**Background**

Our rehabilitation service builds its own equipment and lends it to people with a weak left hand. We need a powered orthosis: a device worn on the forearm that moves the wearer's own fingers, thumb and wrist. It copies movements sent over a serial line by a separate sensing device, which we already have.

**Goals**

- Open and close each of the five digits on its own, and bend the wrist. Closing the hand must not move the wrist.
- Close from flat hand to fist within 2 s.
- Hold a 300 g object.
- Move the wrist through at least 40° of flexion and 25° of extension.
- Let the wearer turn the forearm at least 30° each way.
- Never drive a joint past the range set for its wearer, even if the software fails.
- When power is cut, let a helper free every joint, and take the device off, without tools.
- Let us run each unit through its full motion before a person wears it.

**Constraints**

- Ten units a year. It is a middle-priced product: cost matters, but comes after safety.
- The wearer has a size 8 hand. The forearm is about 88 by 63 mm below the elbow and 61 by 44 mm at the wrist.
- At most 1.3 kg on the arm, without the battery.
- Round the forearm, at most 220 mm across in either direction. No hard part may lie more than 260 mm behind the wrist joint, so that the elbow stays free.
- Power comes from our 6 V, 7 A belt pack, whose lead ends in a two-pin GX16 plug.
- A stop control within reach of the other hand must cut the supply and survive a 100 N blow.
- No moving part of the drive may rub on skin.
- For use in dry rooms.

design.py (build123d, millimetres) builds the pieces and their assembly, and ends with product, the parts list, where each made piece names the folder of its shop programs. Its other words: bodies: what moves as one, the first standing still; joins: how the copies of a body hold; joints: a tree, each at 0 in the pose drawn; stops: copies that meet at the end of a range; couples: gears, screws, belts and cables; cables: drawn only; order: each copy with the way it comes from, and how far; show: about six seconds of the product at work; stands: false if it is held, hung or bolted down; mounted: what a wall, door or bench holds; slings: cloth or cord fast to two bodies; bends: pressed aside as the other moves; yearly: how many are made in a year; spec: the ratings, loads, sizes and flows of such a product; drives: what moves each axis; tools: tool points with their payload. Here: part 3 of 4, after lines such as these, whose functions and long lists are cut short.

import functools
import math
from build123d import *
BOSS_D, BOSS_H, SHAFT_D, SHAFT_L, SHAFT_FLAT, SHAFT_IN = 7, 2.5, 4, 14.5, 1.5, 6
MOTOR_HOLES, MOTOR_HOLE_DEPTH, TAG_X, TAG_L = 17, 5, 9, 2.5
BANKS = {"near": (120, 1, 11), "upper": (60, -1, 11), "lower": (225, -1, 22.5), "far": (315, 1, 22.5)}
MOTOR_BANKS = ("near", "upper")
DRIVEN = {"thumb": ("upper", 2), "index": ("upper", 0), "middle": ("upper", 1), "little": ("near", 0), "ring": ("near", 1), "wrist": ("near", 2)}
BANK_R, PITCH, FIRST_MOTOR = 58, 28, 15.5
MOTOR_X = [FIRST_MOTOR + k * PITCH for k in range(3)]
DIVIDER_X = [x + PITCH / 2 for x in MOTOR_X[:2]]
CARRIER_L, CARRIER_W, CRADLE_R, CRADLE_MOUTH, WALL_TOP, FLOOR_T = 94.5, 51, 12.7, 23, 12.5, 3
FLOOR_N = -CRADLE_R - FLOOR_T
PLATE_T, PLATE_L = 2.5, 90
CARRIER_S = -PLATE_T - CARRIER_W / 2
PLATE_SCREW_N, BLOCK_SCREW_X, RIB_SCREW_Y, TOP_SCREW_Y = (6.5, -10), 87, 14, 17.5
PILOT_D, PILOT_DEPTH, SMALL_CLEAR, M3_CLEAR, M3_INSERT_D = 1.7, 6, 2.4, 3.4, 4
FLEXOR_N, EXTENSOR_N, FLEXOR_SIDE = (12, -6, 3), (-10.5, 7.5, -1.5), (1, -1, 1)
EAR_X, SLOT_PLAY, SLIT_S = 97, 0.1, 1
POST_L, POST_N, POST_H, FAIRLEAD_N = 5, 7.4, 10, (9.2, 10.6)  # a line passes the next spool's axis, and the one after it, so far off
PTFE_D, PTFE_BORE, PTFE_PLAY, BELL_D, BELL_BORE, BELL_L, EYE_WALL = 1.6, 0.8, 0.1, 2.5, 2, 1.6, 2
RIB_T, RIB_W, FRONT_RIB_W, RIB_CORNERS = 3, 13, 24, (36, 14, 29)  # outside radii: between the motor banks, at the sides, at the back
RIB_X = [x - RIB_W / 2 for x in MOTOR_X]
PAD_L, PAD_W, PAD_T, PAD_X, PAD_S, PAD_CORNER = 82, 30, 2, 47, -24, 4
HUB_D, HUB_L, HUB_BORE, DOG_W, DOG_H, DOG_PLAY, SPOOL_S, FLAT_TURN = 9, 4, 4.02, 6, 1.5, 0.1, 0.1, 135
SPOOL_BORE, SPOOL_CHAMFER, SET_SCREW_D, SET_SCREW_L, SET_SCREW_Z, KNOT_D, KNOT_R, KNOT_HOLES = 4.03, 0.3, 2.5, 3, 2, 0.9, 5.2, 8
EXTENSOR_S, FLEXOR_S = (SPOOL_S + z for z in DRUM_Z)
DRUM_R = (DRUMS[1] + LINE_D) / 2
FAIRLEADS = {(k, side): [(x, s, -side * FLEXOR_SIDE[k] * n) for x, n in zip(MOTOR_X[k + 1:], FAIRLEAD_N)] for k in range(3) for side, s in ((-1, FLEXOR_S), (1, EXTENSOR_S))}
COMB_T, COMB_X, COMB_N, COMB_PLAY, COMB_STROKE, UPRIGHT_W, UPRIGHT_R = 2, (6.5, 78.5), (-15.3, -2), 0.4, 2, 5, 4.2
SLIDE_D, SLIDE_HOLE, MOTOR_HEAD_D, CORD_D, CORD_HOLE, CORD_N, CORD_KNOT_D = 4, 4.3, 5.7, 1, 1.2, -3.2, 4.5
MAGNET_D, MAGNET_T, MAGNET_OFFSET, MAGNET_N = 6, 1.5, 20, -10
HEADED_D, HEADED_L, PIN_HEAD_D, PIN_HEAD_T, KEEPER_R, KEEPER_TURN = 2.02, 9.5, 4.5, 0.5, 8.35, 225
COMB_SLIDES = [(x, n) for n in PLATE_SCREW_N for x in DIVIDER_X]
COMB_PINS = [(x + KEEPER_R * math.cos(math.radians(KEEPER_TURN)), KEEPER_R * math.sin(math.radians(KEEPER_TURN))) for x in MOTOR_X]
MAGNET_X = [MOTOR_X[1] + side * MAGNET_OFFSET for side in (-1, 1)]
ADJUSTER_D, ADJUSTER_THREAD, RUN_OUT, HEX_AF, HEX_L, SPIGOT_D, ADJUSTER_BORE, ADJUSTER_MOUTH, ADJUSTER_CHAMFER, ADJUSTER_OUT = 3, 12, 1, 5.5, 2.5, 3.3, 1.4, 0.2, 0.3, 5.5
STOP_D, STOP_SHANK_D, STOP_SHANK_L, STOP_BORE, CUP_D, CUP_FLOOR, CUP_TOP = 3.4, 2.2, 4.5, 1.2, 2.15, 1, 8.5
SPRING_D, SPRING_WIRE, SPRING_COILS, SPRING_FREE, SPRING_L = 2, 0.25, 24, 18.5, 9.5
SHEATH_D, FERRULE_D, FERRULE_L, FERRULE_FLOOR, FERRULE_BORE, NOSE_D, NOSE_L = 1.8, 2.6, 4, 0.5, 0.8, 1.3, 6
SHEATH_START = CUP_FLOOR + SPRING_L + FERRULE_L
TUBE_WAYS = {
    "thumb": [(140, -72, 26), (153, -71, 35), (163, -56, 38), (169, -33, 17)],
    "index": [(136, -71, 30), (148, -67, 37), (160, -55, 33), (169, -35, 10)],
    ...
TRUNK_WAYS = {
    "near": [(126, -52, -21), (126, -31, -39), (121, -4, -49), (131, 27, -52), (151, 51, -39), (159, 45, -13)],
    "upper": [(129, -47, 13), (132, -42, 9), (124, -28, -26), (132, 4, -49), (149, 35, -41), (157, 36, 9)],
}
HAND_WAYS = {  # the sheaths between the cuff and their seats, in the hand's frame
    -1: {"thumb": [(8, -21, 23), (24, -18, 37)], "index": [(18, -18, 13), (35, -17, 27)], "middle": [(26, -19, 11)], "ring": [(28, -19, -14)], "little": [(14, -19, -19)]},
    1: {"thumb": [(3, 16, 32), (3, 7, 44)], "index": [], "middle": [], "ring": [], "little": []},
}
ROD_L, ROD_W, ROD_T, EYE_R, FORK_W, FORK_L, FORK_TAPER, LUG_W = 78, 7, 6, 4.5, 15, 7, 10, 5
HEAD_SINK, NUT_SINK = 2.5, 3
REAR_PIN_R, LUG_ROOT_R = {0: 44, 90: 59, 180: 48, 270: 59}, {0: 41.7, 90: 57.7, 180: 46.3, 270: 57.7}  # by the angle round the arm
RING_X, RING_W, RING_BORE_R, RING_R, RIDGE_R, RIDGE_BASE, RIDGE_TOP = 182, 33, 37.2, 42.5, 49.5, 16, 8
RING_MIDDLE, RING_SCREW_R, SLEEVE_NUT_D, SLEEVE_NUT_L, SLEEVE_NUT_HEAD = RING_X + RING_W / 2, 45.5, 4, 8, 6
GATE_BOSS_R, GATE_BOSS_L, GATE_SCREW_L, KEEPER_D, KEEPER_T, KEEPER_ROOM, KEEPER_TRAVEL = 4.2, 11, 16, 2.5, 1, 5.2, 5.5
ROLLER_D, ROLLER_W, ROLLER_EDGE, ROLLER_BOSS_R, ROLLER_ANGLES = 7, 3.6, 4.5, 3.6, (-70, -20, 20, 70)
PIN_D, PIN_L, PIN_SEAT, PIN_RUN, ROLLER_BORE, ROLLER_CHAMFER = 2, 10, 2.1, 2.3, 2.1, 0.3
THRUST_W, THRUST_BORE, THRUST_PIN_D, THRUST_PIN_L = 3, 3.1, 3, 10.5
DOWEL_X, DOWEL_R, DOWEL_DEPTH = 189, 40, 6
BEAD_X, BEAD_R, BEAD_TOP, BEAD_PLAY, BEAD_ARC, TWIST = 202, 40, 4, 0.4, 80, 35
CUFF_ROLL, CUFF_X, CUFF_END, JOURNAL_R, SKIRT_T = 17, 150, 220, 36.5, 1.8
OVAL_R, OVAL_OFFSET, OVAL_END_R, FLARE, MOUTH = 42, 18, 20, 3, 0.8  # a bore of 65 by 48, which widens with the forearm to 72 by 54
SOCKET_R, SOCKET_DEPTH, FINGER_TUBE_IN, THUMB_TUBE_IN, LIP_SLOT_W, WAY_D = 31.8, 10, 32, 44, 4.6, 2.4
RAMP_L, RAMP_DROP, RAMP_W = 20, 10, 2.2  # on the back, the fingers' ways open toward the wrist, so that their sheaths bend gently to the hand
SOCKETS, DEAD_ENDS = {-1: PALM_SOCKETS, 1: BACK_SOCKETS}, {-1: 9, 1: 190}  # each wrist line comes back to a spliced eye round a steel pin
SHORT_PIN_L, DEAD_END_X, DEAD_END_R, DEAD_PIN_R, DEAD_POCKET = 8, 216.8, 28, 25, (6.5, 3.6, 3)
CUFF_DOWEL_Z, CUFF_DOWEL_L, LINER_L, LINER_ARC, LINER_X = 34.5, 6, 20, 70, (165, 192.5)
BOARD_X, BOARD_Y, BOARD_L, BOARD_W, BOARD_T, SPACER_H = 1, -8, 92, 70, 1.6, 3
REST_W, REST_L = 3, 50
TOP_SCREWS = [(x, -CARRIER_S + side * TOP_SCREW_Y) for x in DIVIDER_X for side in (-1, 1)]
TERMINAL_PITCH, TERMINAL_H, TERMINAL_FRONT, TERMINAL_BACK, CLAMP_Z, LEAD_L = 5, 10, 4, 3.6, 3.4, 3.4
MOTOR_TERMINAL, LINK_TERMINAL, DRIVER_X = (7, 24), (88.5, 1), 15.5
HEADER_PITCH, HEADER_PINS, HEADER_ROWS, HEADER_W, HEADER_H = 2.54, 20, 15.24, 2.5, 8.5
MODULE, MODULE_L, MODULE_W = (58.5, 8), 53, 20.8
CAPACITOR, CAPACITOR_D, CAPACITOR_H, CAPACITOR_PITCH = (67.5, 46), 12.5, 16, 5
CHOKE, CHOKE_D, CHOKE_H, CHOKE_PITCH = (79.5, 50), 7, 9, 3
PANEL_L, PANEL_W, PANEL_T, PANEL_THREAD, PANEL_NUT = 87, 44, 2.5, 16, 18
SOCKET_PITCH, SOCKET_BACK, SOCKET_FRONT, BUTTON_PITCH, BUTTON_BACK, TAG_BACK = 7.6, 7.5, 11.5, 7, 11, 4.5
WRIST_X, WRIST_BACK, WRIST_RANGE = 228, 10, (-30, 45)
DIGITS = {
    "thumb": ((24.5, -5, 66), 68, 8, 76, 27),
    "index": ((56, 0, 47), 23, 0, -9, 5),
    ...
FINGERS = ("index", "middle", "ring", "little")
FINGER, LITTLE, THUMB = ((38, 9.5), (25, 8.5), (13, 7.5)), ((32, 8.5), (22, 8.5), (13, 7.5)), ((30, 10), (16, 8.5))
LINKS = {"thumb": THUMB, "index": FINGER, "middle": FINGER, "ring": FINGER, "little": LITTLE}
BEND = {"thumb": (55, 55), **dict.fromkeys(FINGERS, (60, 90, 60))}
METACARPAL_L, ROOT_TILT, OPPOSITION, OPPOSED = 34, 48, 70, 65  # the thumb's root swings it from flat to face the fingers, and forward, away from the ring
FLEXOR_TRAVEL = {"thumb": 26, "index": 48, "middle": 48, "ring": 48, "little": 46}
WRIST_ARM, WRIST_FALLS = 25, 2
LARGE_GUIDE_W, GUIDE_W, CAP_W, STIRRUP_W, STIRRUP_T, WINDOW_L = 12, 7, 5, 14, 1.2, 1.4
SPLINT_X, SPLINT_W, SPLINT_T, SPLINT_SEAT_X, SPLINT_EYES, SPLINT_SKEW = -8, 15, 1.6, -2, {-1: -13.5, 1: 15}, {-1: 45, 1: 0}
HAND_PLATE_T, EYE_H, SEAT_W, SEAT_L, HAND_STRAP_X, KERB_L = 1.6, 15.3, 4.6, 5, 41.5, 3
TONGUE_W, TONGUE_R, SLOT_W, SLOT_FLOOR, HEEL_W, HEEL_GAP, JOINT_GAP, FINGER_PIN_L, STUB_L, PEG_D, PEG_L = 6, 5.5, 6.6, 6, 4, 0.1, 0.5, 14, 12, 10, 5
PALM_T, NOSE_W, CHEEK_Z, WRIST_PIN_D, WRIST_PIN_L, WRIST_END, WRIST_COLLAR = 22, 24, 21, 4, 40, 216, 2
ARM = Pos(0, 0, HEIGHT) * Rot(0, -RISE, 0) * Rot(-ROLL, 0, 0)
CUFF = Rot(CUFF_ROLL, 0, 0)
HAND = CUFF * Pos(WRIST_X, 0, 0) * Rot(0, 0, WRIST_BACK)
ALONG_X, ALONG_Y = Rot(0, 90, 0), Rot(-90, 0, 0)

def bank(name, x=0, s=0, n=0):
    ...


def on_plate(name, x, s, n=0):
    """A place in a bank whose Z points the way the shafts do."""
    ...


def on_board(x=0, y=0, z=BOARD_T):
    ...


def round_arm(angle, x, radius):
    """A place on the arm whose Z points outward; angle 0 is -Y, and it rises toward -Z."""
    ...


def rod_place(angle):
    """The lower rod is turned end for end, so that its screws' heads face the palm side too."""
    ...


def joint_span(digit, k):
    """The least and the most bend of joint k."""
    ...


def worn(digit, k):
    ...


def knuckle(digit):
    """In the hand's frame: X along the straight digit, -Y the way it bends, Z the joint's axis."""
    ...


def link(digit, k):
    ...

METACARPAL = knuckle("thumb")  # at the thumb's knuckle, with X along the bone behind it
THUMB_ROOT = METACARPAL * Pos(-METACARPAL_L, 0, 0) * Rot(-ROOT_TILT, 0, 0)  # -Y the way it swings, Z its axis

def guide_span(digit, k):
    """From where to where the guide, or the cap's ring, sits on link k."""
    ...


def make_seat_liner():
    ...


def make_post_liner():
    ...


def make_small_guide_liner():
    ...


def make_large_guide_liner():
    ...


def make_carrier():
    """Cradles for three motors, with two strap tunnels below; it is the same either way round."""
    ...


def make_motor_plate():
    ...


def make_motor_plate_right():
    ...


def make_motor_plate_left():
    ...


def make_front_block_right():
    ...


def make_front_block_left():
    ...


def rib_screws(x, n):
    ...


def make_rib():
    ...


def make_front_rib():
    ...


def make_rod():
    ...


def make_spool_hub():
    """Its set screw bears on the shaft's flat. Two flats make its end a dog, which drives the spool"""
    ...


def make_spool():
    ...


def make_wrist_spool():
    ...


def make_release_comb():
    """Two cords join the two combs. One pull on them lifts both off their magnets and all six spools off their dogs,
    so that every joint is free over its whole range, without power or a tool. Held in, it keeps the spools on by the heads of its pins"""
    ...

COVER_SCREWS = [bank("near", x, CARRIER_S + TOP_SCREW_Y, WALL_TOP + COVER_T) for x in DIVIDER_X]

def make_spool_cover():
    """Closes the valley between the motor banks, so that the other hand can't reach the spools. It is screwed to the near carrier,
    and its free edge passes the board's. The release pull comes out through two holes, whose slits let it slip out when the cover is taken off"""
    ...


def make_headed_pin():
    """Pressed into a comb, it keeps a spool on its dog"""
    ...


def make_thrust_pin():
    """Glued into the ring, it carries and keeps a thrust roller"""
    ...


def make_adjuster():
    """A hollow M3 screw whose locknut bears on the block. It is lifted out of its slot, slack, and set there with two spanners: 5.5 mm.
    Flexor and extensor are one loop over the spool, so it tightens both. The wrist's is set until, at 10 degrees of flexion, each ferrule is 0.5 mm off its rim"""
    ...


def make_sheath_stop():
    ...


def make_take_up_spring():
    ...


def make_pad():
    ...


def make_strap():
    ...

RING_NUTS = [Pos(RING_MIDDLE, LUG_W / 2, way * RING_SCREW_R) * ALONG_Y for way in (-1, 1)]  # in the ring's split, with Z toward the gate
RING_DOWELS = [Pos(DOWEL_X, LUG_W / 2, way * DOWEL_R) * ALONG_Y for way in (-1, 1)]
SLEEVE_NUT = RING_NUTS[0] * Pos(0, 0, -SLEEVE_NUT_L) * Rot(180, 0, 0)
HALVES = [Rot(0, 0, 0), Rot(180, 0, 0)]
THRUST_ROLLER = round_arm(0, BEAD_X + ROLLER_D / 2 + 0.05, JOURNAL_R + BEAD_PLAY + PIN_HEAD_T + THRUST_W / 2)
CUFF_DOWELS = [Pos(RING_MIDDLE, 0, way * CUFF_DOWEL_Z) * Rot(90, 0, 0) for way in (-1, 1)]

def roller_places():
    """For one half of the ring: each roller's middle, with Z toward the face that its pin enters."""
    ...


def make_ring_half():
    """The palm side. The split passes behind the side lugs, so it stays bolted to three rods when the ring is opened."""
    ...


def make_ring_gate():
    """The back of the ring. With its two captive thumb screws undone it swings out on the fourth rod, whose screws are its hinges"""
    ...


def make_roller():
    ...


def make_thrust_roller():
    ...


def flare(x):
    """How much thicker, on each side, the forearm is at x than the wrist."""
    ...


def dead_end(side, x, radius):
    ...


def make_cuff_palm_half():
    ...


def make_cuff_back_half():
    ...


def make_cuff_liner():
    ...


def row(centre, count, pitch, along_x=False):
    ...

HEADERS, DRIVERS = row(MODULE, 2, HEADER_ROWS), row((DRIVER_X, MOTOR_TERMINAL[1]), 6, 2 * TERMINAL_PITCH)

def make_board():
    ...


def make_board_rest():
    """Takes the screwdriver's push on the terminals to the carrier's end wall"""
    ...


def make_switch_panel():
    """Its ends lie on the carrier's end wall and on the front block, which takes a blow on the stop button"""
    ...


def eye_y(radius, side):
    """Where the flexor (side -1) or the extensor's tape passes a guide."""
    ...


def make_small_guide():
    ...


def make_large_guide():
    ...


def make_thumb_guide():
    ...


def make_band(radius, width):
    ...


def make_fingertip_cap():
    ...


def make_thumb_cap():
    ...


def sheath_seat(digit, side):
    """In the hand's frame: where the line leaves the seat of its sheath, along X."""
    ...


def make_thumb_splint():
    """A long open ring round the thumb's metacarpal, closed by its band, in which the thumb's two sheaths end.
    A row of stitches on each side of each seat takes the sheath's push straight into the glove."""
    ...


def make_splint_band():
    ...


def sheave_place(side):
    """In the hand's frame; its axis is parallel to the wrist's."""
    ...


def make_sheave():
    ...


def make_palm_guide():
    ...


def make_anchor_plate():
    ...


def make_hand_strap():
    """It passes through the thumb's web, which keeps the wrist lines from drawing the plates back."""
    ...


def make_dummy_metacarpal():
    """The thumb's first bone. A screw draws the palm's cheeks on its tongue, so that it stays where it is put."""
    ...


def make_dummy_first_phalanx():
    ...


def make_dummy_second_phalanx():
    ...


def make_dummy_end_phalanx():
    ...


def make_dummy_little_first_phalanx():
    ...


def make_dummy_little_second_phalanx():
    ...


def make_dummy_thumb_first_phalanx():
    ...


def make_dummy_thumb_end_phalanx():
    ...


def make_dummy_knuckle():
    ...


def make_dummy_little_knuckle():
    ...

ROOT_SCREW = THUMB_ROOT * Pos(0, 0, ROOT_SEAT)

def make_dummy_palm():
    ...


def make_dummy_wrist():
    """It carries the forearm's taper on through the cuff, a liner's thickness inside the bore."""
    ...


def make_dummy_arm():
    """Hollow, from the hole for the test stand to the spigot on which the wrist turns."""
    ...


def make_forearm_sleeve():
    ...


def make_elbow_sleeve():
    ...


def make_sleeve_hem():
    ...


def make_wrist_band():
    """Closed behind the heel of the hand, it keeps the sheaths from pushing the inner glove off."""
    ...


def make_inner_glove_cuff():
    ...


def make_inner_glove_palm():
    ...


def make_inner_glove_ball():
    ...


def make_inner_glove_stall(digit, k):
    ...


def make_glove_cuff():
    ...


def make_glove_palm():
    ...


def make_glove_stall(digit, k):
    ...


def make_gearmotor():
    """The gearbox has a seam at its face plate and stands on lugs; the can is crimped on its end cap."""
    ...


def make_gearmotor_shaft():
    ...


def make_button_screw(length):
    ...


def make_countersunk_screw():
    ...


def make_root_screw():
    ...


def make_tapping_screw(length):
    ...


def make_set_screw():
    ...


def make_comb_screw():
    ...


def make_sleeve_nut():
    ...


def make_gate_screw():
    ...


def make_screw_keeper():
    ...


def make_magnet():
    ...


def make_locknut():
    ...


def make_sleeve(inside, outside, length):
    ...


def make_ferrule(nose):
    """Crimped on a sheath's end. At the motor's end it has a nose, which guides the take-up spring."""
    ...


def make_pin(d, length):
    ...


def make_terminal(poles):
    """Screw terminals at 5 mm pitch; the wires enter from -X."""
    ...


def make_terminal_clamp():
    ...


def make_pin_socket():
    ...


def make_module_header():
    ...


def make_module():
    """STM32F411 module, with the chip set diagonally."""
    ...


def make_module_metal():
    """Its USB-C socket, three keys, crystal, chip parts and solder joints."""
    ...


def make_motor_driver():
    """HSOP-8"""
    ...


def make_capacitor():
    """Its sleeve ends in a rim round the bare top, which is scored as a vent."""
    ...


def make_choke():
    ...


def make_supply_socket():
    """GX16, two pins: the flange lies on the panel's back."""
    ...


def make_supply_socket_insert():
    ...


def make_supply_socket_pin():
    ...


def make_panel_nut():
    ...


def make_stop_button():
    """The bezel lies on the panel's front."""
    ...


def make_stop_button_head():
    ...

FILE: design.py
# Where the copies go, in the arm's frame

CARRIERS = [bank(name, 0, CARRIER_S) for name in BANKS]
RIB_SCREWS = [place for x in MOTOR_X for place in rib_screws(x, -CRADLE_R)]
PLATE_SCREWS = [(name, on_plate(name, x, 0, n)) for name in BANKS for x in [BLOCK_SCREW_X] + DIVIDER_X * (name not in MOTOR_BANKS) for n in PLATE_SCREW_N]
COMB_SCREWS = [on_plate(name, x, COMB_T + COMB_STROKE, n) for x, n in COMB_SLIDES for name in MOTOR_BANKS]  # the outer four, then the inner
MAGNETS = [on_plate(name, x, -MAGNET_T, MAGNET_N) for name in MOTOR_BANKS for x in MAGNET_X]
POST_EYES = [bank(name, x + POST_L / 2, s, n) * ALONG_X for name in MOTOR_BANKS for line in FAIRLEADS.values() for x, s, n in line]
OUTLETS = {(name, side): bank(bank_name, EAR_X, s, heights[k]) for side, s, heights in ((-1, FLEXOR_S, FLEXOR_N), (1, EXTENSOR_S, EXTENSOR_N)) for name, (bank_name, k) in DRIVEN.items()}
CUPS = {(name, side): place * Pos(ADJUSTER_OUT * (side < 0), 0, 0) for (name, side), place in OUTLETS.items()}
FLATS_IN_LINE = ALONG_X * Rot(0, 0, 90)
SEATS = {(name, side): CUFF * round_arm(SOCKETS[side][name], CUFF_END, SOCKET_R) if name == "wrist" else HAND * sheath_seat(name, side) for name, side in OUTLETS}
END_CAPS = {line: place * Pos(-EYE_WALL, 0, 0) * Rot(0, -90, 0) for line, place in SEATS.items()}
MOTORS = [on_plate(name, MOTOR_X[k], -PLATE_T) for name, k in DRIVEN.values()]
SHAFTS = [place * Rot(0, 0, -FLAT_TURN * BANKS[name][1]) for place, (name, _) in zip(MOTORS, DRIVEN.values())]  # turned so that the key passes the posts
SPOOLS = [place * Pos(0, 0, PLATE_T + SPOOL_S) for place in SHAFTS]
SET_SCREWS = [place * Pos(SHAFT_FLAT + SET_SCREW_L, 0, SET_SCREW_Z) * ALONG_X for place in SPOOLS]
MOTOR_SCREWS = [place * Pos(side * MOTOR_HOLES / 2, 0, PLATE_T) for place in MOTORS for side in (-1, 1)]
ROD_EYES = [rod_place(angle) * Pos(end * ROD_L / 2 * (-1 if angle == 90 else 1), 0, 0) for end in (-1, 1) for angle in REAR_PIN_R]  # rear, then front
ROD_SCREWS = [place * Pos(0, HEAD_SINK - FORK_W / 2, 0) * Rot(90, 0, 0) for place in ROD_EYES]
LOCKNUTS = [place * Pos(0, FORK_W / 2 - NUT_SINK, 0) * ALONG_Y for place in ROD_EYES]
ROLLERS = [half * place for half in HALVES for place in roller_places()]
THRUST_ROLLERS = [half * THRUST_ROLLER for half in HALVES]
ROLLER_PINS = [place * Pos(0, 0, ROLLER_EDGE - PIN_L) for place in ROLLERS]
THRUST_PINS = [place * Rot(180, 0, 0) * Pos(0, 0, THRUST_W / 2) for place in THRUST_ROLLERS]
HEADED_PINS = [on_plate(name, x, HEADED_L, n) for name in MOTOR_BANKS for x, n in COMB_PINS]
SHEAVES = [HAND * sheave_place(side) * Rot(90 - 90 * side, 0, 0) for side in (-1, 1)]
ANCHOR_PINS = [CUFF * dead_end(side, DEAD_END_X, DEAD_PIN_R) for side in (-1, 1)]
PADS = [bank(name, PAD_X, PAD_S if name in MOTOR_BANKS else CARRIER_S, FLOOR_N - RIB_T - PAD_T) for name in BANKS]
LINER_TILTS = (math.degrees(math.atan2(FLARE, RING_X - CUFF_X)), 0)
LINERS = [CUFF * half * Pos(x, OVAL_OFFSET - OVAL_R - flare(x), 0) * Rot(0, 0, tilt) * Pos(0, OVAL_R, 0) * Rot(180 - LINER_ARC / 2, 0, 0) for half in HALVES for x, tilt in zip(LINER_X, LINER_TILTS)]
PANEL = bank("far", MOTOR_X[1], CARRIER_S, WALL_TOP)
SOCKET, BUTTON = PANEL * Pos(-PITCH, 0, 0), PANEL * Pos(PITCH, 0, PANEL_T)
PANEL_SCREWS = [PANEL * Pos(x * PITCH / 2, y * TOP_SCREW_Y, PANEL_T) for x in (-1, 1) for y in (-1, 1)]
LINK_PLACE, MODULE_Z = on_board(*LINK_TERMINAL) * Rot(0, 0, 180), BOARD_T + HEADER_H + HEADER_W
JOINTS = [(digit, k) for digit in DIGITS for k in range(len(LINKS[digit]))]
LONG_FINGERS = FINGERS[:3]


def seat(digit, k):
    return HAND * link(digit, k) * Pos(guide_span(digit, k)[0], 0, 0)


def guide_eye(digit, k):
    return HAND * link(digit, k) * Pos(guide_span(digit, k)[1], eye_y(LINKS[digit][k][1], -1), 0) * ALONG_X


SMALL_SEATS = [*[seat(digit, 1) for digit in FINGERS], seat("little", 0)]
LINED = {"Large guide liner": [(digit, 0) for digit in LONG_FINGERS], "Small guide liner": [*[(digit, 1) for digit in FINGERS], ("little", 0), ("thumb", 0)]}
SPLINT = HAND * METACARPAL * Pos(SPLINT_X, 0, 0)

if __name__ == "__main__":
    carrier, motor_plate, block_right, block_left, rib = make_carrier(), make_motor_plate(), make_front_block_right(), make_front_block_left(), make_rib()
    rod, roller, liner, pad, strap = make_rod(), make_roller(), make_cuff_liner(), make_pad(), make_strap()
    thrust_roller, thrust_pin = make_thrust_roller(), make_thrust_pin()
    motor, shaft, finger_spool, adjuster, sheath_stop = make_gearmotor(), make_gearmotor_shaft(), make_spool(), make_adjuster(), make_sheath_stop()
    take_up_spring, ferrule, end_cap = make_take_up_spring(), make_ferrule(NOSE_L), make_ferrule(0)
    hub, comb, headed_pin, magnet, comb_screw = make_spool_hub(), make_release_comb(), make_headed_pin(), make_magnet(), make_comb_screw()
    comb_slide, gate_screw, screw_keeper, sheave, short_pin = make_sleeve(SMALL_CLEAR, SLIDE_D, COMB_T + COMB_STROKE), make_gate_screw(), make_screw_keeper(), make_sheave(), make_pin(PIN_D, SHORT_PIN_L)
    seat_liner, post_liner, small_liner, large_liner = make_seat_liner(), make_post_liner(), make_small_guide_liner(), make_large_guide_liner()
    short_screw, rod_screw, rib_screw, set_screw = make_button_screw(6), make_button_screw(14), make_countersunk_screw(), make_set_screw()
    small_screw, board_screw, locknut, panel_nut, pin = make_tapping_screw(8), make_tapping_screw(9.5), make_locknut(), make_panel_nut(), make_pin(PIN_D, PIN_L)
    short_insert, insert, spacer = make_sleeve(3, 4, RIB_T), make_sleeve(3, 4, 4), make_sleeve(2.7, 5, SPACER_H)
    cuff_dowel, joint_pin, driver = make_pin(PIN_D, CUFF_DOWEL_L), make_pin(PIN_D, FINGER_PIN_L), make_motor_driver()
    pin_socket, module_header, clamp, socket_pin = make_pin_socket(), make_module_header(), make_terminal_clamp(), make_supply_socket_pin()
    small_guide, large_guide, fingertip_cap = make_small_guide(), make_large_guide(), make_fingertip_cap()
    large_band, small_band, cap_band = (make_band(radius, width) for (_, radius), width in zip(FINGER, (LARGE_GUIDE_W, GUIDE_W, CAP_W)))
    dummy_knuckle, first_phalanx, second_phalanx, end_phalanx = make_dummy_knuckle(), make_dummy_first_phalanx(), make_dummy_second_phalanx(), make_dummy_end_phalanx()
    assembly = Compound(children=[
        *[ARM * Pos(x, 0, 0) * rib for x in RIB_X[:2]],  # Rib
        ARM * Pos(RIB_X[2], 0, 0) * make_front_rib(),  # Front rib-1
        *[ARM * place * Pos(0, 0, -FLOOR_T) * short_insert for place in RIB_SCREWS],  # Rib insert
        *[ARM * place * carrier for place in CARRIERS],  # Carrier
        *[ARM * place * rib_screw for place in RIB_SCREWS],  # Rib screw
        *[ARM * bank(name, 0, -PLATE_T / 2) * motor_plate for name in ("lower", "far")],  # Motor plate
        ARM * bank("near") * make_motor_plate_right(),  # Motor plate right-1
        ARM * bank("upper") * make_motor_plate_left(),  # Motor plate left-1
        *[ARM * place * post_liner for place in POST_EYES],  # Post liner
        *[ARM * place * magnet for place in MAGNETS],  # Magnet
        *[ARM * place * small_screw for _, place in PLATE_SCREWS],  # Plate screw

        *[ARM * bank(name) * block_right for name in ("near", "far")],  # Front block right
        *[ARM * bank(name) * block_left for name in ("upper", "lower")],  # Front block left
        *[ARM * CUPS[name, -1] * FLATS_IN_LINE * adjuster for name in DRIVEN],  # Adjuster
        *[ARM * OUTLETS[name, -1] * FLATS_IN_LINE * locknut for name in DRIVEN],  # Adjuster nut
        *[ARM * CUPS[name, 1] * ALONG_X * sheath_stop for name in DRIVEN],  # Sheath stop
        *[ARM * place * Pos(CUP_FLOOR, 0, 0) * ALONG_X * take_up_spring for place in CUPS.values()],  # Take-up spring
        *[ARM * place * Pos(CUP_FLOOR + SPRING_L, 0, 0) * ALONG_X * ferrule for place in CUPS.values()],  # Sheath ferrule
        *[ARM * place * end_cap for place in END_CAPS.values()],  # Sheath end cap
        *[ARM * place * motor for place in MOTORS],  # Gearmotor
        *[ARM * place * shaft for place in SHAFTS],  # Gearmotor shaft
        *[ARM * place * short_screw for place in MOTOR_SCREWS],  # Motor screw
        *[ARM * place * finger_spool for place in SPOOLS[:-1]],  # Spool
        ARM * SPOOLS[-1] * make_wrist_spool(),  # Wrist spool-1
        *[ARM * place * hub for place in SPOOLS],  # Spool hub
        *[ARM * place * set_screw for place in SET_SCREWS],  # Set screw
        *[ARM * bank(name, 0, COMB_T / 2) * Rot(90, 0, 0) * comb for name in MOTOR_BANKS],  # Release comb
        *[ARM * place * headed_pin for place in HEADED_PINS],  # Headed pin
        *[ARM * place * comb_slide for place in COMB_SCREWS],  # Comb spacer
        *[ARM * place * comb_screw for place in COMB_SCREWS],  # Comb screw
        *[ARM * place * pad for place in PADS],  # Pad
        *[ARM * Pos(x, 0, 0) * strap for x in DIVIDER_X],  # Strap
        *[ARM * rod_place(angle) * rod for angle in REAR_PIN_R],  # Rod
        *[ARM * place * rod_screw for place in ROD_SCREWS],  # Rod screw
        *[ARM * place * locknut for place in LOCKNUTS],  # Locknut
        ARM * make_ring_half(),  # Ring half-1
        ARM * make_ring_gate(),  # Ring gate-1
        ARM * RING_NUTS[1] * insert,  # Ring insert-1
        ARM * SLEEVE_NUT * make_sleeve_nut(),  # Sleeve nut-1
        *[ARM * place * Pos(0, 0, GATE_BOSS_L) * gate_screw for place in RING_NUTS],  # Gate screw
        *[ARM * place * Pos(0, 0, KEEPER_T / 2) * screw_keeper for place in RING_NUTS],  # Screw keeper
        *[ARM * place * Pos(0, 0, -DOWEL_DEPTH) * pin for place in RING_DOWELS],  # Ring dowel
        *[ARM * place * roller for place in ROLLERS],  # Roller
        *[ARM * place * pin for place in ROLLER_PINS],  # Roller pin
        *[ARM * place * thrust_roller for place in THRUST_ROLLERS],  # Thrust roller
        *[ARM * place * thrust_pin for place in THRUST_PINS],  # Thrust pin
        ARM * CUFF * make_cuff_palm_half(),  # Cuff palm half-1
        ARM * CUFF * make_cuff_back_half(),  # Cuff back half-1
        *[ARM * CUFF * place * Pos(0, 0, -CUFF_DOWEL_L / 2) * cuff_dowel for place in CUFF_DOWELS],  # Cuff dowel
        *[ARM * place * liner for place in LINERS],  # Cuff liner
        *[ARM * place * short_pin for place in ANCHOR_PINS],  # Anchor pin
        ARM * on_board(z=0) * make_board(),  # Board-1
        ARM * bank("upper", BOARD_X + REST_W / 2, CARRIER_S, WALL_TOP) * make_board_rest(),  # Board rest-1
        *[ARM * on_board(*xy, 0) * spacer for xy in TOP_SCREWS],  # Spacer
        *[ARM * on_board(*xy) * board_screw for xy in TOP_SCREWS],  # Board screw
        ARM * on_board(*MOTOR_TERMINAL) * make_terminal(12),  # Motor terminal-1
        *[ARM * on_board(*xy) * clamp for xy in row(MOTOR_TERMINAL, 12, TERMINAL_PITCH)],  # Motor terminal clamp
        ARM * LINK_PLACE * make_terminal(2),  # Link terminal-1
        *[ARM * LINK_PLACE * Pos(xy) * clamp for xy in row((0, 0), 2, TERMINAL_PITCH)],  # Link terminal clamp
        *[ARM * on_board(*xy) * pin_socket for xy in HEADERS],  # Pin socket
        *[ARM * on_board(*xy, BOARD_T + HEADER_H) * module_header for xy in HEADERS],  # Module header
        ARM * on_board(*MODULE, MODULE_Z) * make_module(),  # Module-1
        ARM * on_board(*MODULE, MODULE_Z + BOARD_T) * make_module_metal(),  # Module metal-1
        *[ARM * on_board(*xy) * driver for xy in DRIVERS],  # Motor driver
        ARM * on_board(*CAPACITOR) * make_capacitor(),  # Capacitor-1
        ARM * on_board(*CHOKE) * make_choke(),  # Choke-1
        ARM * PANEL * make_switch_panel(),  # Switch panel-1
        *[ARM * place * small_screw for place in PANEL_SCREWS],  # Panel screw
        ARM * SOCKET * make_supply_socket(),  # Supply socket-1
        ARM * SOCKET * make_supply_socket_insert(),  # Supply socket insert-1
        *[ARM * SOCKET * Pos(xy) * socket_pin for xy in row((0, 0), 2, SOCKET_PITCH, True)],  # Supply socket pin
        ARM * BUTTON * make_stop_button(),  # Stop button-1
        ARM * BUTTON * make_stop_button_head(),  # Stop button head-1
        *[ARM * place * panel_nut for place in (SOCKET * Pos(0, 0, PANEL_T), BUTTON * Pos(0, 0, -PANEL_T - 2))],  # Panel nut
        ARM * make_spool_cover(),  # Spool cover-1
        *[ARM * place * small_screw for place in COVER_SCREWS],  # Cover screw
        ARM * HAND * make_palm_guide(),  # Palm guide-1
        ARM * HAND * make_anchor_plate(),  # Anchor plate-1
        *[ARM * place * sheave for place in SHEAVES],  # Sheave
        *[ARM * place * Pos(0, 0, -SHORT_PIN_L / 2) * short_pin for place in SHEAVES],  # Sheave pin
        *[ARM * place * ALONG_X * seat_liner for place in SEATS.values()],  # Seat liner
        *[ARM * guide_eye(*each) * large_liner for each in LINED["Large guide liner"]],  # Large guide liner
        *[ARM * guide_eye(*each) * small_liner for each in LINED["Small guide liner"]],  # Small guide liner
        ARM * HAND * Pos(HAND_STRAP_X, 0, 0) * make_hand_strap(),  # Hand strap-1
        ARM * SPLINT * make_thumb_splint(),  # Thumb splint-1
        ARM * SPLINT * make_splint_band(),  # Thumb splint band-1
        ARM * seat("thumb", 0) * make_thumb_guide(),  # Thumb guide-1
        *[ARM * seat(digit, 0) * large_guide for digit in LONG_FINGERS],  # Large guide
        *[ARM * place * small_guide for place in SMALL_SEATS],  # Small guide
        *[ARM * seat(digit, 2) * fingertip_cap for digit in FINGERS],  # Fingertip cap
        ARM * seat("thumb", 1) * make_thumb_cap(),  # Thumb cap-1
        ARM * seat("thumb", 0) * make_band(THUMB[0][1], GUIDE_W),  # Thumb guide band-1
        *[ARM * seat(digit, 0) * large_band for digit in LONG_FINGERS],  # Large guide band
        *[ARM * place * small_band for place in SMALL_SEATS],  # Small guide band
        *[ARM * seat(digit, 2) * cap_band for digit in FINGERS],  # Fingertip cap band
        ARM * seat("thumb", 1) * make_band(THUMB[1][1], CAP_W),  # Thumb cap band-1
        ARM * CUFF * make_wrist_band(),  # Wrist band-1
        ARM * HAND * make_inner_glove_cuff(),  # Inner glove cuff-1
        ARM * HAND * make_inner_glove_palm(),  # Inner glove palm-1
        ARM * HAND * METACARPAL * make_inner_glove_ball(),  # Inner glove ball-1
        ARM * HAND * make_inner_glove_stall("thumb", 0),  # Inner glove thumb base-1
        ARM * HAND * make_inner_glove_stall("thumb", 1),  # Inner glove thumb tip-1
        ARM * HAND * make_inner_glove_stall("index", 0),  # Inner glove index base-1
        ARM * HAND * make_inner_glove_stall("index", 1),  # Inner glove index middle-1
        ARM * HAND * make_inner_glove_stall("index", 2),  # Inner glove index tip-1
        ARM * HAND * make_inner_glove_stall("middle", 0),  # Inner glove middle base-1
        ARM * HAND * make_inner_glove_stall("middle", 1),  # Inner glove middle middle-1
        ARM * HAND * make_inner_glove_stall("middle", 2),  # Inner glove middle tip-1
        ARM * HAND * make_inner_glove_stall("ring", 0),  # Inner glove ring base-1
        ARM * HAND * make_inner_glove_stall("ring", 1),  # Inner glove ring middle-1
        ARM * HAND * make_inner_glove_stall("ring", 2),  # Inner glove ring tip-1
        ARM * HAND * make_inner_glove_stall("little", 0),  # Inner glove little base-1
        ARM * HAND * make_inner_glove_stall("little", 1),  # Inner glove little middle-1
        ARM * HAND * make_inner_glove_stall("little", 2),  # Inner glove little tip-1
        ARM * HAND * make_glove_cuff(),  # Glove cuff-1
        ARM * HAND * make_glove_palm(),  # Glove palm-1
        ARM * HAND * make_glove_stall("thumb", 0),  # Glove thumb base-1
        ARM * HAND * make_glove_stall("thumb", 1),  # Glove thumb tip-1
        ARM * HAND * make_glove_stall("index", 0),  # Glove index base-1
        ARM * HAND * make_glove_stall("index", 1),  # Glove index middle-1
        ARM * HAND * make_glove_stall("index", 2),  # Glove index tip-1
        ARM * HAND * make_glove_stall("middle", 0),  # Glove middle base-1
        ARM * HAND * make_glove_stall("middle", 1),  # Glove middle middle-1
        ARM * HAND * make_glove_stall("middle", 2),  # Glove middle tip-1
        ARM * HAND * make_glove_stall("ring", 0),  # Glove ring base-1
        ARM * HAND * make_glove_stall("ring", 1),  # Glove ring middle-1
        ARM * HAND * make_glove_stall("ring", 2),  # Glove ring tip-1
        ARM * HAND * make_glove_stall("little", 0),  # Glove little base-1
        ARM * HAND * make_glove_stall("little", 1),  # Glove little middle-1
        ARM * HAND * make_glove_stall("little", 2),  # Glove little tip-1
        ARM * make_forearm_sleeve(),  # Forearm sleeve-1
        ARM * make_elbow_sleeve(),  # Elbow sleeve-1
        ARM * make_sleeve_hem(),  # Sleeve hem-1
        ARM * make_dummy_arm(),  # Dummy arm-1
        ARM * CUFF * make_dummy_wrist(),  # Dummy wrist-1
        ARM * HAND * make_dummy_palm(),  # Dummy palm-1
        ARM * HAND * Pos(0, 0, -WRIST_PIN_L / 2) * make_pin(WRIST_PIN_D, WRIST_PIN_L),  # Wrist pin-1
        ARM * HAND * METACARPAL * make_dummy_metacarpal(),  # Dummy metacarpal-1
        ARM * HAND * ROOT_SCREW * make_root_screw(),  # Thumb root screw-1
        *[ARM * HAND * knuckle(digit) * dummy_knuckle for digit in LONG_FINGERS],  # Dummy knuckle
        ARM * HAND * knuckle("little") * make_dummy_little_knuckle(),  # Dummy little knuckle-1
        *[ARM * HAND * link(digit, 0) * first_phalanx for digit in LONG_FINGERS],  # Dummy first phalanx
        *[ARM * HAND * link(digit, 1) * second_phalanx for digit in LONG_FINGERS],  # Dummy second phalanx
        *[ARM * HAND * link(digit, 2) * end_phalanx for digit in FINGERS],  # Dummy end phalanx
        ARM * HAND * link("little", 0) * make_dummy_little_first_phalanx(),  # Dummy little first phalanx-1
        ARM * HAND * link("little", 1) * make_dummy_little_second_phalanx(),  # Dummy little second phalanx-1
        ARM * HAND * link("thumb", 0) * make_dummy_thumb_first_phalanx(),  # Dummy thumb first phalanx-1
        ARM * HAND * link("thumb", 1) * make_dummy_thumb_end_phalanx(),  # Dummy thumb end phalanx-1
        *[ARM * HAND * link(digit, k) * Pos(0, 0, -FINGER_PIN_L / 2) * joint_pin for digit, k in JOINTS],  # Finger pin
    ])


# The product

X, Y, Z = Vector(1, 0, 0), Vector(0, 1, 0), Vector(0, 0, 1)


def at(place):
    return [round(v, 2) for v in (ARM * place).position]


def way(place, direction=Z):
    here = ARM * place
    return [round(v, 5) for v in (here * Pos(direction)).position - here.position]


def copies(name, numbers):
    return [f"{name}-{n + 1}" for n in (range(numbers) if isinstance(numbers, int) else numbers)]


def made(folder, material, finish, **more):
    return {"folder": folder, "material": material, "finish": finish, **more}


def bought(name, material, finish, grams, **more):
    return {"bought": name, "material": material, "finish": finish, "grams": grams, **more}


def thread(male, d, pitch, start, end):
    return {"male": male, "d": d, "pitch": pitch, "from": list(start), "to": list(end)}


def body(digit, k):
    return f"{digit} {k + 1}" if k >= 0 else "metacarpal" if digit == "thumb" else "palm"


def joint(digit, k):
    return f"{digit} {'knuckle' if k == 0 else 'end joint' if k == len(LINKS[digit]) - 1 else 'middle joint'}"


def panel(glove, digit, k):
    if k < 0:
        return f"{glove} {'ball' if (glove, digit) == ('Inner glove', 'thumb') else 'palm'}"
    return f"{glove} {digit} {'base' if k == 0 else 'tip' if k == len(LINKS[digit]) - 1 else 'middle'}"


def bone(digit, k):
    if digit in LONG_FINGERS or k == 2:
        return f"Dummy {('first', 'second', 'end')[k]} phalanx-{FINGERS.index(digit) + 1}"
    return f"Dummy {digit} {'first' if k == 0 else 'end' if digit == 'thumb' else 'second'} phalanx-1"


def fork(digit, k):
    if k:
        return bone(digit, k - 1)
    return f"Dummy knuckle-{FINGERS.index(digit) + 1}" if digit in LONG_FINGERS else "Dummy metacarpal-1" if digit == "thumb" else "Dummy little knuckle-1"


def guide(digit, k):
    if digit == "thumb":
        return ("Thumb guide-1", "Thumb cap-1")[k]
    return "Small guide-5" if (digit, k) == ("little", 0) else f"{('Large guide', 'Small guide', 'Fingertip cap')[k]}-{FINGERS.index(digit) + 1}"


def band(digit, k):
    return guide(digit, k).replace("-", " band-")


def sheath_holder(name, side):
    return "Thumb splint-1" if name == "thumb" else (CUFF_HALVES if name == "wrist" else HAND_PLATES)[side > 0]


def finger_pin(digit, k):
    return f"Finger pin-{JOINTS.index((digit, k)) + 1}"


BLACK, GLOVE_BLACK, TUBE_WHITE, TUBE_DARK = "#1b1c1e plastic", "#232427 rubber", "#d3d9cd plastic", "#1e1e20 plastic"
GEARMOTOR, MODULE_NAME = "gear motor 25 mm, 6 V, 99:1, 57 rpm, 2.2 A at stall", "STM32F411 Black Pill module with pin headers, 3.3 V"
SOCKET_NAME, BUTTON_NAME = "GX16 panel socket with 2 pins, 7 A", "latching stop button 16 mm, short body, 1 NC, 10 A"
BLOCKS = dict(zip(BANKS, ("Front block right-1", "Front block left-1", "Front block left-2", "Front block right-2")))
PLATES = dict(zip(BANKS, ("Motor plate right-1", "Motor plate left-1", "Motor plate-1", "Motor plate-2")))
RIBS, CUFF_HALVES, HAND_PLATES = ["Rib-1", "Rib-2", "Front rib-1"], ["Cuff palm half-1", "Cuff back half-1"], ["Palm guide-1", "Anchor plate-1"]
RING_PARTS = ["Ring half-1", "Ring gate-1"]
# Each liner with the copy that it lines, and its place
EYE_LINERS = [
    *[(f"Post liner-{n + 1}", PLATES[MOTOR_BANKS[n // 6]], place) for n, place in enumerate(POST_EYES)],
    *[(f"Seat liner-{n}", sheath_holder(*line), place * ALONG_X) for n, (line, place) in enumerate(SEATS.items(), 1)],
    *[(f"{name}-{n}", guide(*each), guide_eye(*each)) for name in LINED for n, each in enumerate(LINED[name], 1)],
]
SPOOL_COPIES, GLOVES = [*copies("Spool", 5), "Wrist spool-1"], ("Inner glove", "Glove")
CLAMPS = {"Motor": copies("Motor terminal clamp", 12), "Link": copies("Link terminal clamp", 2)}
PLAIN = "Rib, Front rib, Carrier, Motor plate, Motor plate right, Motor plate left, Front block right, Front block left, Rod, Ring half, Ring gate, Board rest, Switch panel, Spool cover".split(", ")
GUIDES = "Palm guide, Anchor plate, Thumb splint, Thumb guide, Large guide, Small guide, Fingertip cap, Thumb cap".split(", ")
DUMMY = "wrist, palm, metacarpal, knuckle, little knuckle, first phalanx, second phalanx, end phalanx, little first phalanx, little second phalanx, thumb first phalanx, thumb end phalanx".split(", ")


def folder(name):
    return name.lower().replace(" ", "_")


pieces = {
    **{name: made(folder(name), "PETG", BLACK) for name in PLAIN},
    **{name: made(folder(name), "PETG", "#ecebe6 plastic") for name in ("Cuff palm half", "Cuff back half")},
    **{name: made(folder(name), "PA12", BLACK) for name in GUIDES},
    **{f"Dummy {name}": made(folder(f"Dummy {name}"), "PA12", BLACK) for name in DUMMY},
    "Dummy arm": made("dummy_arm", "PA12", "#cfa68c plastic"),
    **{name: made(folder(name), "aluminium 6061-T6", "black anodised") for name in ("Spool", "Wrist spool")},
    **{name: made(folder(name), "PTFE", "white plastic", set=True) for name in ("Seat liner", "Post liner", *LINED)},
    "Spool hub": made("spool_hub", "free-cutting steel 11SMnPb30", "blackened steel", threads=[thread(False, SET_SCREW_D, 0.45, (HUB_BORE / 2, 0, SET_SCREW_Z), (HUB_D / 2, 0, SET_SCREW_Z))]),
    "Release comb": made("release_comb", "steel DC01", "blackened steel"),
    "Headed pin": made("headed_pin", "free-cutting steel 11SMnPb30", "blackened steel"),
    "Sheave": made("sheave", "acetal (POM)", BLACK),
    "Adjuster": made("adjuster", "free-cutting steel 11SMnPb30", "blackened steel", threads=[thread(True, ADJUSTER_D, 0.5, (0, 0, -RUN_OUT), (0, 0, -ADJUSTER_THREAD))]),
    "Sheath stop": made("sheath_stop", "free-cutting steel 11SMnPb30", "blackened steel"),
    "Take-up spring": made("take_up_spring", "spring steel", "steel"),
    "Roller": made("roller", "acetal (POM)", BLACK),
    "Thrust roller": made("thrust_roller", "acetal (POM)", BLACK),
    "Thrust pin": made("thrust_pin", "free-cutting steel 11SMnPb30", "blackened steel"),
    "Pad": made("pad", "foam", "black foam"),
    "Cuff liner": made("cuff_liner", "foam", "white foam"),
    "Board": made("board", "FR4", "#b3a578 plastic"),
    "Gearmotor": bought(GEARMOTOR, "steel", "steel", 85, threads=[thread(False, 3, 0.5, (side * MOTOR_HOLES / 2, 0, 0), (side * MOTOR_HOLES / 2, 0, -MOTOR_HOLE_DEPTH)) for side in (-1, 1)]),
    "Gearmotor shaft": bought(GEARMOTOR, "steel", "steel", 2),
    **{name: {"bought": size, "finish": "steel"} for name, size in {
        "Rib screw": "ISO10642 M3x6", "Motor screw": "ISO7380 M3x6", "Rod screw": "ISO7380 M3x14", "Locknut": "ISO10511 M3",
        "Plate screw": "TAPPING 2.2x8", "Panel screw": "TAPPING 2.2x8", "Cover screw": "TAPPING 2.2x8", "Board screw": "TAPPING 2.2x9.5", "Thumb root screw": "TAPPING 2.9x13", "Set screw": "ISO4026 M2.5x3",
        "Roller pin": "ISO2338 2x10", "Ring dowel": "ISO2338 2x10", "Cuff dowel": "ISO2338 2x6", "Finger pin": "ISO2338 2x14", "Wrist pin": "ISO2338 4x40",
        "Anchor pin": "ISO2338 2x8", "Sheave pin": "ISO2338 2x8", "Magnet": "MAGNET 6x1.5"}.items()},
    "Screw keeper": {"bought": "ORING 2.5x1", "finish": "black rubber"},
    "Gate screw": bought("knurled thumb screw M3 x 16, with collar, head 12 x 7.5", "steel", "blackened steel", 4, threads=[thread(True, 3, 0.5, (0, 0, 0), (0, 0, -GATE_SCREW_L))]),
    "Sleeve nut": bought("button-head sleeve nut M3, sleeve 4 x 8", "stainless steel 303", "steel", 0.7, threads=[thread(False, 3, 0.5, (0, 0, 0.2 - SLEEVE_NUT_L), (0, 0, -1))]),
    "Comb screw": bought("thread-forming screw for plastics 2.2 x 12, low head 5.5", "steel", "steel", 0.45, threads=[thread(True, 2.2, -0.8, (0, 0, 0), (0, 0, -12))]),
    "Comb spacer": bought("distance tube 4 x 2.4 x 4", "steel", "blackened steel", 0.25),
    "Adjuster nut": {"bought": "ISO10511 M3", "finish": "blackened steel"},
    "Sheath ferrule": bought("crimp ferrule with nose for 1.8 mm cable sheath", "brass, nickel plated", "nickel", 0.14),
    "Sheath end cap": bought("crimp ferrule for 1.8 mm cable sheath", "brass, nickel plated", "nickel", 0.1),
    **{name: {"bought": f"INSERT {size}"} for name, size in {"Rib insert": "M3x3", "Ring insert": "M3x4"}.items()},
    "Spacer": bought("black nylon distance tube 5 x 2.7 x 3", "pa6", BLACK, 0.05),
    **{f"{name} terminal": bought(f"blue screw terminal KF301, {poles} ways at 5 mm, 10 A", "pa66", "#1a62d0 plastic", 0.26 * poles) for name, poles in (("Motor", 12), ("Link", 2))},
    **{f"{name} terminal clamp": bought(f"blue screw terminal KF301, {poles} ways at 5 mm, 10 A", "brass, tinned", "tin", 0.62) for name, poles in (("Motor", 12), ("Link", 2))},
    "Pin socket": bought("socket strip, 20 ways at 2.54 mm, 3 A", "pa66, brass contacts", BLACK, 1.7),
    "Module": bought(MODULE_NAME, "FR4", "#3a3a3e plastic", 3.5),
    "Module header": bought(MODULE_NAME, "pa66, brass pins", "#c9a51c plastic", 1),
    "Module metal": bought(MODULE_NAME, "steel, tinned", "tin", 1.2),
    "Motor driver": bought("DRV8231ADDA H-bridge with current limit, 4.5 to 33 V, 3.7 A", "epoxy, copper", BLACK, 0.08),
    "Capacitor": bought("electrolytic capacitor 2200 uF 10 V, 12.5 x 16", "aluminium", BLACK, 3),
    "Choke": bought("radial choke 10 uH, 1 A, 7 x 9", "ferrite, copper", "dark grey plastic", 1.3),
    "Supply socket": bought(SOCKET_NAME, "zinc alloy, nickel plated", "nickel", 9.6, threads=[thread(True, PANEL_THREAD, 1, (0, 0, 0), (0, 0, SOCKET_FRONT))]),
    "Supply socket insert": bought(SOCKET_NAME, "phenolic", BLACK, 1.2),
    "Supply socket pin": bought(SOCKET_NAME, "brass, silver plated", "brass", 0.45),
    "Stop button": bought(BUTTON_NAME, "brass, nickel plated", "nickel", 9, threads=[thread(True, PANEL_THREAD, 1, (0, 0, 0), (0, 0, -BUTTON_BACK))]),
    "Stop button head": bought(BUTTON_NAME, "pa6", "red plastic", 1.8),
    "Panel nut": bought("panel nut M16 x 1, 18 across flats, 2 thick", "brass, nickel plated", "nickel", 1.4, threads=[thread(False, PANEL_THREAD, 1, (0, 0, 0), (0, 0, 2))]),
    # Straps and bands are drawn as closed loops, without overlap or buckle
    "Strap": bought("hook-and-loop webbing strap 10 x 400", "fabric", "#4c5861 fabric", 3),
    "Hand strap": bought("webbing strap 10 x 300 with ladder buckle", "fabric", "black fabric", 2.5),
    "Wrist band": bought("padded hook-and-loop band 12 x 250", "fabric", "black fabric", 2),
    **{f"{name} band": bought(f"thin hook-and-loop tape {width} x 110", "fabric", "black fabric", round(0.03 * width, 2))
       for name, width in {"Thumb splint": GUIDE_W, "Thumb guide": GUIDE_W, "Large guide": LARGE_GUIDE_W, "Small guide": GUIDE_W, "Fingertip cap": CAP_W, "Thumb cap": CAP_W}.items()},
    "Forearm sleeve": bought("knit forearm sleeve, size M", "fabric", "#19191b fabric", 12),
    "Elbow sleeve": bought("knit elbow sleeve, size M", "fabric", "#4a484a fabric", 14),
    "Sleeve hem": bought("knit elbow sleeve, size M", "fabric", "#17181d fabric", 5),
    # Two bought gloves, each listed in the lengths that fold with its joints
    "Glove cuff": bought("coated knit glove, size 10: cuff", "fabric", "#1a1a1c fabric", 2),
    "Glove palm": bought("coated knit glove, size 10: palm", "fabric", GLOVE_BLACK, 5),
    **{panel("Glove", *each): bought(panel("coated knit glove, size 10:", *each), "fabric", GLOVE_BLACK, 1.6 if each == ("thumb", 0) else 0.7) for each in JOINTS},
    **{f"Inner glove {name}": bought(f"cut-resistant knit liner glove, size 8: {name}", "fabric", "black fabric", grams) for name, grams in (("cuff", 1), ("palm", 3), ("ball", 0.15))},
    **{panel("Inner glove", *each): bought(panel("cut-resistant knit liner glove, size 8:", *each), "fabric", "black fabric", 0.45) for each in JOINTS},
}

bodies = {
    "frame": ["Rib-1"],
    "cuff": [*CUFF_HALVES, *copies("Cuff dowel", 2), *copies("Cuff liner", 4), *copies("Anchor pin", 2), "Dummy wrist-1", "Wrist band-1", "Inner glove cuff-1", "Glove cuff-1"],
    "palm": ["Dummy palm-1", "Wrist pin-1", "Thumb root screw-1", *HAND_PLATES, *copies("Sheave", 2), *copies("Sheave pin", 2), "Hand strap-1", "Inner glove palm-1", "Glove palm-1", *[fork(digit, 0) for digit in FINGERS]],
    "metacarpal": ["Dummy metacarpal-1", "Thumb splint-1", "Thumb splint band-1", "Inner glove ball-1"],
    **{body(*each): [bone(*each), guide(*each), band(*each), f"{panel('Inner glove', *each)}-1"] for each in JOINTS},
    **{f"{name} spool": [f"Gearmotor shaft-{n}", f"Spool hub-{n}", SPOOL_COPIES[n - 1], f"Set screw-{n}"] for n, name in enumerate(DRIVEN, 1)},
}
STALL_ENDS = {(digit, k): (body(digit, k - 1) if k else "palm", body(digit, k)) for digit, k in JOINTS}
SEAT_BODY = {"thumb": "metacarpal", **dict.fromkeys(FINGERS, "palm"), "wrist": "cuff"}
for n, (name, _) in enumerate(END_CAPS, 1):
    bodies[SEAT_BODY[name]].append(f"Sheath end cap-{n}")
for members in bodies.values():
    members += [liner_copy for liner_copy, host, _ in EYE_LINERS if host in members]
for digit, k in JOINTS:
    bodies[body(digit, k - 1)].append(finger_pin(digit, k))
    bodies[STALL_ENDS[digit, k][digit != "thumb"]].append(f"{panel('Glove', digit, k)}-1")

joins = [
    # The knurled inserts are melted in with a hot tip, not pressed cold
    *[[copy, RIBS[n // 8], "press"] for n, copy in enumerate(copies("Rib insert", 24))],
    ["Ring insert-1", "Ring half-1", "press"],
    *[[liner_copy, host, "stake"] for liner_copy, host, _ in EYE_LINERS],
    *[[copy, PLATES[MOTOR_BANKS[n // 2]], "glue"] for n, copy in enumerate(copies("Magnet", 4))],
    *[[f"Release comb-{n // 2 + 1}", copy, "magnet"] for n, copy in enumerate(copies("Magnet", 4))],
    *[[copy, f"Release comb-{n // 3 + 1}", "press"] for n, copy in enumerate(copies("Headed pin", len(HEADED_PINS)))],
    *[[f"{piece}-{n}", BLOCKS[name], "snap"] for piece in ("Adjuster", "Sheath stop") for n, (name, _) in enumerate(DRIVEN.values(), 1)],
    *[[f"Sheath end cap-{n}", sheath_holder(*line), "glue"] for n, line in enumerate(END_CAPS, 1)],
    *[[copy, "Ring half-1", "glue"] for copy in ("Sleeve nut-1", *copies("Ring dowel", 2))],
    *[[f"{name}-{n}", host, "glue"] for name, hosts in (("Thrust pin", RING_PARTS), ("Anchor pin", CUFF_HALVES), ("Sheave pin", HAND_PLATES)) for n, host in enumerate(hosts, 1)],
    *[[copy, RING_PARTS[n // 8], "glue"] for n, copy in enumerate(copies("Roller pin", len(ROLLERS)))],
    *[[copy, "Cuff back half-1", "glue"] for copy in copies("Cuff dowel", 2)],
    *[[copy, CUFF_HALVES[n // 2], "glue"] for n, copy in enumerate(copies("Cuff liner", 4))],
    ["Board rest-1", "Carrier-2", "glue"],
    *[[pad, rib, "glue"] for pad in copies("Pad", 4) for rib in RIBS],
    *[[copy, "Board-1", "solder"] for copy in (*CLAMPS["Motor"], *CLAMPS["Link"], "Capacitor-1", "Choke-1", *copies("Pin socket", 2), *copies("Motor driver", 6))],
    *[[copy, f"{name} terminal-1", "press"] for name in CLAMPS for copy in CLAMPS[name]],
    *[[f"Module header-{n}", f"Pin socket-{n}", "press"] for n in (1, 2)],  # plugged into spring contacts
    # Straps and bands are pulled tight and closed, not knotted
    *[[strap, "Forearm sleeve-1", "tie"] for strap in copies("Strap", 2)],
    *[["Hand strap-1", copy, "tie"] for copy in ("Inner glove palm-1", *HAND_PLATES)],
    ["Wrist band-1", "Dummy wrist-1", "tie"],
    *[[band(*each), guide(*each), "tie"] for each in JOINTS],
    *[[guide(*each), f"{panel('Inner glove', *each)}-1", "sew"] for each in JOINTS],
    *[[copy, "Inner glove palm-1", "sew"] for copy in HAND_PLATES],
    ["Thumb splint band-1", "Thumb splint-1", "tie"],
    ["Thumb splint-1", "Inner glove ball-1", "sew"],
    ["Wrist band-1", "Inner glove cuff-1", "sew"],
    *[[f"{panel(glove, digit, k)}-1", f"{panel(glove, digit, k - 1)}-1", "sew"] for glove in GLOVES for digit, k in JOINTS],
    *[[f"{glove} cuff-1", f"{glove} palm-1", "sew"] for glove in GLOVES],
    ["Inner glove ball-1", "Inner glove palm-1", "sew"],
    *[["Supply socket insert-1", copy, "press"] for copy in ("Supply socket-1", *copies("Supply socket pin", 2))],
    *[[copy, "Module-1", "solder"] for copy in ("Module metal-1", *copies("Module header", 2))],
    *[[finger_pin(*each), fork(*each), "glue"] for each in JOINTS],
    ["Wrist pin-1", "Dummy palm-1", "glue"],
    *[[fork(digit, 0), "Dummy palm-1", "glue"] for digit in FINGERS],
]

# Degrees of spool for each degree of the joint that it drives
RATIO = {**{digit: math.degrees(FLEXOR_TRAVEL[digit] / DRUM_R) / BEND[digit][0] for digit in DIGITS}, "wrist": WRIST_FALLS * WRIST_ARM / DRUM_R}
DRIVE = {**{digit: joint(digit, 0) for digit in DIGITS}, "wrist": "wrist"}

joints = [
    # Nothing drives or locks the first: the wearer's own forearm turns and holds it
    {"name": "forearm rotation", "type": "hinge", "on": "frame", "moves": "cuff", "at": at(Pos(RING_MIDDLE, 0, 0)), "axis": way(CUFF, X), "range": [-TWIST, TWIST], "holds_by": "hand"},
    {"name": "wrist", "type": "hinge", "on": "cuff", "moves": "palm", "at": at(HAND), "axis": way(HAND, -Z), "range": [end + WRIST_BACK for end in WRIST_RANGE]},
    # The thumb is set by hand to face the fingers. A wearer's is held there by the splint's strap, the dummy's by its root's screw too
    {"name": "thumb root", "type": "hinge", "on": "palm", "moves": "metacarpal", "at": at(HAND * THUMB_ROOT), "axis": way(HAND * THUMB_ROOT, -Z), "range": [0, OPPOSITION],
     "holds_by": ["Dummy palm-1", "Dummy metacarpal-1"]},
    *[{"name": joint(digit, k), "type": "hinge", "on": body(digit, k - 1), "moves": body(digit, k), "at": at(HAND * link(digit, k)), "axis": way(HAND * link(digit, k), -Z),
       "range": [end - worn(digit, k) for end in joint_span(digit, k)], **({"after": {"thumb root": OPPOSED}} if digit == "thumb" else {})} for digit, k in JOINTS],
    *[{"name": f"{name} spool", "type": "hinge", "on": "frame", "moves": f"{name} spool", "at": at(place), "axis": way(bank(DRIVEN[name][0]), -FLEXOR_SIDE[DRIVEN[name][1]] * Y)} for name, place in zip(DRIVEN, SPOOLS)],
]

def point(name, place, direction=None):
    return [name, at(place), *([way(place, direction)] if direction else [])]


def run(first, last, start, vias, end):
    """A smooth way that leaves and meets two places along their X; its first half lies on the first body."""
    path = Edge.make_spline([start.position, *map(Vector, vias), end.position], [start.x_axis.direction, end.x_axis.direction], scale=False)
    steps = 2 * len(vias) + 1
    return [point(first if k < steps / 2 else last, Pos(path @ (k / steps)), path % (k / steps)) for k in range(steps + 1)]


def in_cuff(name, side, x):
    return CUFF * round_arm(SOCKETS[side][name], x, SOCKET_R)


def to_cuff(cup, vias, socket):
    return run("frame", "cuff", cup * Pos(SHEATH_START, 0, 0), vias, socket)


TUBES = {name: to_cuff(CUPS[name, -1], vias, in_cuff(name, -1, RING_X)) for name, vias in TUBE_WAYS.items()}
TRUNKS = {name: to_cuff(CUPS[outlet, 1], TRUNK_WAYS[name], in_cuff(socket, 1, RING_X))[2:-2] for name, outlet, socket in (("near", "wrist", "ring"), ("upper", "thumb", "index"))}


def guard(name):
    """The soft tube round a flexor's sheath, from the adjuster's hexagon into the cuff."""
    depth = {"wrist": SOCKET_DEPTH, "thumb": THUMB_TUBE_IN}.get(name, FINGER_TUBE_IN)
    return [point("frame", CUPS[name, -1] * Pos(HEX_L, 0, 0), X), *TUBES[name], point("cuff", in_cuff(name, -1, RING_X + depth), X)]


def sheath(name, side):
    """From its ferrule to its end cap. A digit's slides through the cuff and is seated on the hand, so that the line's pull closes there."""
    cap, cup, front = END_CAPS[name, side] * Rot(0, 90, 0), CUPS[name, side], in_cuff(name, side, CUFF_END)
    points = [point("frame", cup * Pos(x, 0, 0), X) for x in (SHEATH_START - FERRULE_L + FERRULE_FLOOR, SHEATH_START)]
    points += [*(TUBES[name][1:-1] if side < 0 else TRUNKS[DRIVEN[name][0]]), point("cuff", in_cuff(name, side, RING_X), X)]
    if side > 0 and name in FINGERS:  # half way down its ramp
        points += [point("cuff", in_cuff(name, side, CUFF_END - RAMP_L), X)]
        front = Pos(front.position) * CUFF * Pos(0, -RAMP_DROP / 2, 0) * Rot(0, 0, -math.degrees(math.atan2(RAMP_DROP / 2, RAMP_L)))
    if name != "wrist":
        vias = [(HAND * Pos(spot)).position for spot in HAND_WAYS[side][name]]
        leaves, *across, enters = run("palm", "palm", front, vias, cap * Pos(-FERRULE_L, 0, 0))
        points += [["cuff", *leaves[1:]], *across, [SEAT_BODY[name], *enters[1:]]]
    return points + [point(SEAT_BODY[name], cap * Pos(-FERRULE_FLOOR, 0, 0), X)]
